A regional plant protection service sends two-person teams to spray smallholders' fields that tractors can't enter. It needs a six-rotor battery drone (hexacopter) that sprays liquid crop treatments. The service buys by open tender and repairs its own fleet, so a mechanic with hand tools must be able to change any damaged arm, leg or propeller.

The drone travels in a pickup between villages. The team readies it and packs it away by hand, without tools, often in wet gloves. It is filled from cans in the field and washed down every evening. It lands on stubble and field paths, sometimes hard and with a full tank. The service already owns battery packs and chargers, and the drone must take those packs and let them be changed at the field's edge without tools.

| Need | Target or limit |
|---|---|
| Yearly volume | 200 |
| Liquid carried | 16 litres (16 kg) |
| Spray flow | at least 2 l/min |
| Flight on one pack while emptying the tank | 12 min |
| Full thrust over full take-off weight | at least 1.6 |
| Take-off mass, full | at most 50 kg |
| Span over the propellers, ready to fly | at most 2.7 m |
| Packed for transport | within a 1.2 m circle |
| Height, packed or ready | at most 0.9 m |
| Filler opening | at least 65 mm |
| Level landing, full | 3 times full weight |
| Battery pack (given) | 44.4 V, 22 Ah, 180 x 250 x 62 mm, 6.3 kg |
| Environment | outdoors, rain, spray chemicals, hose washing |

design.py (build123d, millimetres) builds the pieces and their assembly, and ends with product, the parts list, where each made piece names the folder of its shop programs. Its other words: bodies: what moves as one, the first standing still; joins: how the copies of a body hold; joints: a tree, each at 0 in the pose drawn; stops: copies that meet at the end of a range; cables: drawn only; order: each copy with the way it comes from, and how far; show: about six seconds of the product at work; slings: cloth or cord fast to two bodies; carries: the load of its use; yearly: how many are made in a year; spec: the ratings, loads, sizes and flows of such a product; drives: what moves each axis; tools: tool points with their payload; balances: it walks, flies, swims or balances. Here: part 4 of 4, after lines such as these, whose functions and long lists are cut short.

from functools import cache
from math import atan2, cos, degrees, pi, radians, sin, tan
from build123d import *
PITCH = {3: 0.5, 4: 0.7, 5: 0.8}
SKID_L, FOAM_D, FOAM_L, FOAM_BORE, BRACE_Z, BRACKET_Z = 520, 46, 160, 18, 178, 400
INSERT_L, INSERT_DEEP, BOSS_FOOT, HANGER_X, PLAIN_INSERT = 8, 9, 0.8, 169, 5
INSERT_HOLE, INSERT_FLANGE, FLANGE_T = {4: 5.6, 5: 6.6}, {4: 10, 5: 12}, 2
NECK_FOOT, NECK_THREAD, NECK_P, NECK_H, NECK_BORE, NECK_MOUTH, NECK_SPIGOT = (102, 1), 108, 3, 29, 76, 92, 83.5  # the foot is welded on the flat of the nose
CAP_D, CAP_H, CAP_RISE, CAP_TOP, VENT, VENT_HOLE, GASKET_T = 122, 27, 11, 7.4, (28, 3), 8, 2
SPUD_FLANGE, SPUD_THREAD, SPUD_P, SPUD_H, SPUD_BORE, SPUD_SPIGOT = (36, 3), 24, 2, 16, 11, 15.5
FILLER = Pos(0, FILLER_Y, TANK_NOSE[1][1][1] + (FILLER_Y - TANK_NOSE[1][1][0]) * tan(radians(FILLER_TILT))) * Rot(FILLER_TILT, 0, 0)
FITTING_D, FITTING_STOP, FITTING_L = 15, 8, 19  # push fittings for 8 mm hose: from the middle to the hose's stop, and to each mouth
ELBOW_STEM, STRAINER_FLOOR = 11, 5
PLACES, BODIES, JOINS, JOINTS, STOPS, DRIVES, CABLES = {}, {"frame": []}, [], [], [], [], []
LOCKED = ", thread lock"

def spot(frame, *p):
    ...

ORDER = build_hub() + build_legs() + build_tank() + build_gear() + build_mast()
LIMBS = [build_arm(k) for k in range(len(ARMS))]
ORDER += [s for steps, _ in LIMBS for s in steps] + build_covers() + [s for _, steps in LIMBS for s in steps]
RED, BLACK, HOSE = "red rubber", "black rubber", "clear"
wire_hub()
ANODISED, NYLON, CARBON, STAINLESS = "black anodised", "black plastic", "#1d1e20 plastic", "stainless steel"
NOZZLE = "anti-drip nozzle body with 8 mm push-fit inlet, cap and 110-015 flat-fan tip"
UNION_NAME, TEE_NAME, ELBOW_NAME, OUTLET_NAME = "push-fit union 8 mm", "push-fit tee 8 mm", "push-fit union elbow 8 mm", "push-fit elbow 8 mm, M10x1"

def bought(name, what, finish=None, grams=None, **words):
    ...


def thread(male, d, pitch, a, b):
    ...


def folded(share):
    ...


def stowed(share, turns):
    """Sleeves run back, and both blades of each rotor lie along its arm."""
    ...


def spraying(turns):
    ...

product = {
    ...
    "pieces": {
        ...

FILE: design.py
        **bought("Nozzle cap", NOZZLE, "#0f9a5a plastic", 6, material="acetal (POM)"), **bought("Nozzle tip", NOZZLE, "#1f3f8f plastic", 1, material="acetal (POM)"),
        **bought("Nozzle collar", NOZZLE, "#2a3fb0 plastic", 0.5, material="acetal (POM)"),
        **bought("Hose union", UNION_NAME, NYLON, 6, material="acetal (POM)"), **bought("Union collar", UNION_NAME, "#2a3fb0 plastic", 0.5, material="acetal (POM)"),
        **bought("Hose tee", TEE_NAME, NYLON, 9, material="acetal (POM)"), **bought("Tee collar", TEE_NAME, "#2a3fb0 plastic", 0.5, material="acetal (POM)"),
        **bought("Hose elbow", ELBOW_NAME, NYLON, 7, material="acetal (POM)"), **bought("Elbow collar", ELBOW_NAME, "#2a3fb0 plastic", 0.5, material="acetal (POM)"),
        **bought("Outlet elbow", OUTLET_NAME, NYLON, 10, material="acetal (POM)", threads=[thread(True, 10, 1, (0, 0, ELBOW_STEM), (0, 0, ELBOW_STEM + STRAINER_FLOOR))]),
        **bought("Outlet collar", OUTLET_NAME, "#2a3fb0 plastic", 0.5, material="acetal (POM)"),
        **bought("Outlet strainer", "tank outlet cap with strainer and seal, M24x2", "white plastic", 10, material="PP",
                 threads=[thread(False, SPUD_THREAD, SPUD_P, (0, 0, 5), (0, 0, SPUD_H)), thread(False, 10, 1, (0, 0, SPUD_H), (0, 0, SPUD_H + STRAINER_FLOOR))]),
        **bought("Vent valve", "screw-in tank vent valve M8", NYLON, 2, material="PP", threads=[thread(True, VENT_HOLE, 1.25, (0, 0, 0), (0, 0, -12))]),
        **bought("Hose clip", "nylon tube clip 40 mm with hose eye", NYLON, 3, material="PA6"),
        **bought("Blade band", "rubber band 9 x 1.5", "#c79a5b rubber", 3, material="rubber NR"), **bought("Tape wrap", "PVC insulating tape, wound", NYLON, 4, material="PVC", flexible=True),
        **bought("Root seal", "self-adhesive EPDM foam tape 6 x 2.5, wound", BLACK, 0.5, material="foam"),
        **bought("Lead bung", "split three-hole cable seal 19.5 x 9 for an 18 bore", BLACK, 2, material="rubber EPDM"),
        **bought("Tab sleeve", "stainless spacer 5 x 3.2 x 5", STAINLESS, 0.46, material="stainless steel 304"),
        **bought("Blade bush", "stainless spacer 8 x 5.2 x 15", STAINLESS, 3.4, material="stainless steel 304"),
        **bought("Snap ring", "round-wire snap ring 2.5 for a 46 shaft", STAINLESS, 5.5, material="stainless spring steel 301", flexible=True),
        **bought("Blade bolt" + LOCKED, "ISO4762 M5x30", "blackened steel"), **bought("Bolt washer", "ISO7089 M5 A2", STAINLESS),
        **bought("Blade spring", "stainless disc spring DIN 2093 C16, 16 x 8.2 x 0.4, free height 0.9", STAINLESS, 0.5, material="stainless spring steel 301"),
        **bought("Fold spring", "stainless disc spring DIN 2093 A16, 16 x 8.2 x 0.9, free height 1.25", STAINLESS, 1.1, material="stainless spring steel 301"),
        **bought("Rod screw", "ISO4762 M3x30 A2", STAINLESS),
        **bought("Fold ring", "ORING 46x2"), **bought("Hinge washer", "hardened stainless washer 10 x 5.3 x 1, 45 HRC", STAINLESS, 0.45, material="stainless steel 420"), **bought("Hinge nut" + LOCKED, "ISO4035 M5x0.8 A2", STAINLESS),
        **bought("Blade washer", "acetal thrust washer 16 x 8.2 x 1.5, thickness +-0.05", NYLON, 0.3, material="acetal (POM)"),
        **bought("Flanged insert M4", "flanged brass heat-set insert M4 x 8, flange 10 x 2, knurl 6 for a 5.6 hole", "brass", 2, material="brass C360",
                 threads=[thread(False, 4, PITCH[4], (0, 0, FLANGE_T), (0, 0, -INSERT_L))]),
        **bought("Flanged insert M5", "flanged brass heat-set insert M5 x 8, flange 12 x 2, knurl 7 for a 6.6 hole", "brass", 2.6, material="brass C360",
                 threads=[thread(False, 5, PITCH[5], (0, 0, FLANGE_T), (0, 0, -INSERT_L))]),
        **bought("Aerial nut" + LOCKED, "ISO4035 M6x0.75 A2", STAINLESS), **bought("Bracket screw" + LOCKED, "ISO7380 M3x6 A2", STAINLESS), **bought("Neck screw", "TAPPING 2.2x6.5 A2", STAINLESS),
        **bought("Insert M4", "INSERT M4x8"), **bought("Lock nut M3", "ISO10511 M3x0.5 A2", STAINLESS), **bought("Lock nut M4", "ISO10511 M4x0.7 A2", STAINLESS),
        **bought("Root screw" + LOCKED, "ISO4762 M4x10 A2", STAINLESS), **bought("Socket screw" + LOCKED, "ISO4762 M4x8 A2", STAINLESS),
        **bought("Holder screw" + LOCKED, "ISO7380 M4x12 A2", STAINLESS), **bought("Leg bolt", "ISO4762 M4x35 A2", STAINLESS), **bought("Hanger screw" + LOCKED, "ISO4762 M5x12 A2", STAINLESS),
        **bought("Clamp screw" + LOCKED, "ISO4762 M3x12 A2", STAINLESS), **bought("Tee screw", "ISO4762 M3x14 A2", STAINLESS), **bought("Mount screw" + LOCKED, "ISO4762 M3x20 A2", STAINLESS),
        **bought("Tee bolt", "ISO4762 M3x35 A2", STAINLESS), **bought("Deck screw", "ISO4762 M3x40 A2", STAINLESS), **bought("Cross screw" + LOCKED, "ISO7380 M3x6 A2", STAINLESS),
        **bought("Post screw" + LOCKED, "ISO7380 M4x25 A2", STAINLESS), **bought("Tank screw" + LOCKED, "ISO7380 M4x10 A2", STAINLESS), **bought("Motor screw" + LOCKED, "ISO10642 M4x10 A2", STAINLESS),
        **bought("Meter screw", "ISO4762 M3x12 A2", STAINLESS), **bought("Nozzle screw", "ISO7380 M3x8 A2", STAINLESS), **bought("Canopy screw", "TAPPING 2.9x13 A2", STAINLESS), **bought("Tether screw", "TAPPING 2.2x6.5 A2", STAINLESS),
    },
    "bodies": BODIES,
    "joins": JOINS,
    "joints": sorted(JOINTS, key=lambda j: j["name"].startswith("blade")),
    "stops": STOPS,
    "slings": [["Tether-1", "frame", "cap"]],
    "drives": DRIVES,
    "tools": [{"on": "Tank-1", "at": [0, 0, BRACKET_Z - 20], "payload_kg": 16}],
    "balances": True,
    "cables": CABLES,
    "order": ORDER,
    "carries": [{"on": ["Tank-1"], "newtons": 160}],
    "spec": {"grams": 26300, "volts": 44.4, "watts": 4400, "run_hours": 0.2, "use": "outdoor, wet", "rpm": 3000,
             "loads": [{"on": "Motor plate-1", "newtons": 130, "way": [0, 0, 1]}],  # one rotor's full thrust
             # from the outlet the liquid goes on through the hoses, the pump (3.5 bar) and the flowmeter to four nozzles, 2.4 litres a minute
             "flows": [{"of": "water", "bar": 0, "in": spot(FILLER, 0, 0, NECK_H / 2), "out": spot(PLACES["Outlet elbow"][0], FITTING_L - 2, 0, 0), "bore": 5}]},
    "show": [{"move": spraying(6), "seconds": 2.5, "steady": True}, {"move": stowed(1, 6), "seconds": 1}, {"move": folded(1), "seconds": 1.2},
             {"move": folded(0), "seconds": 1.2}, {"move": stowed(0, 6), "seconds": 1}, {"move": spraying(10), "seconds": 1.5, "steady": True}],
}
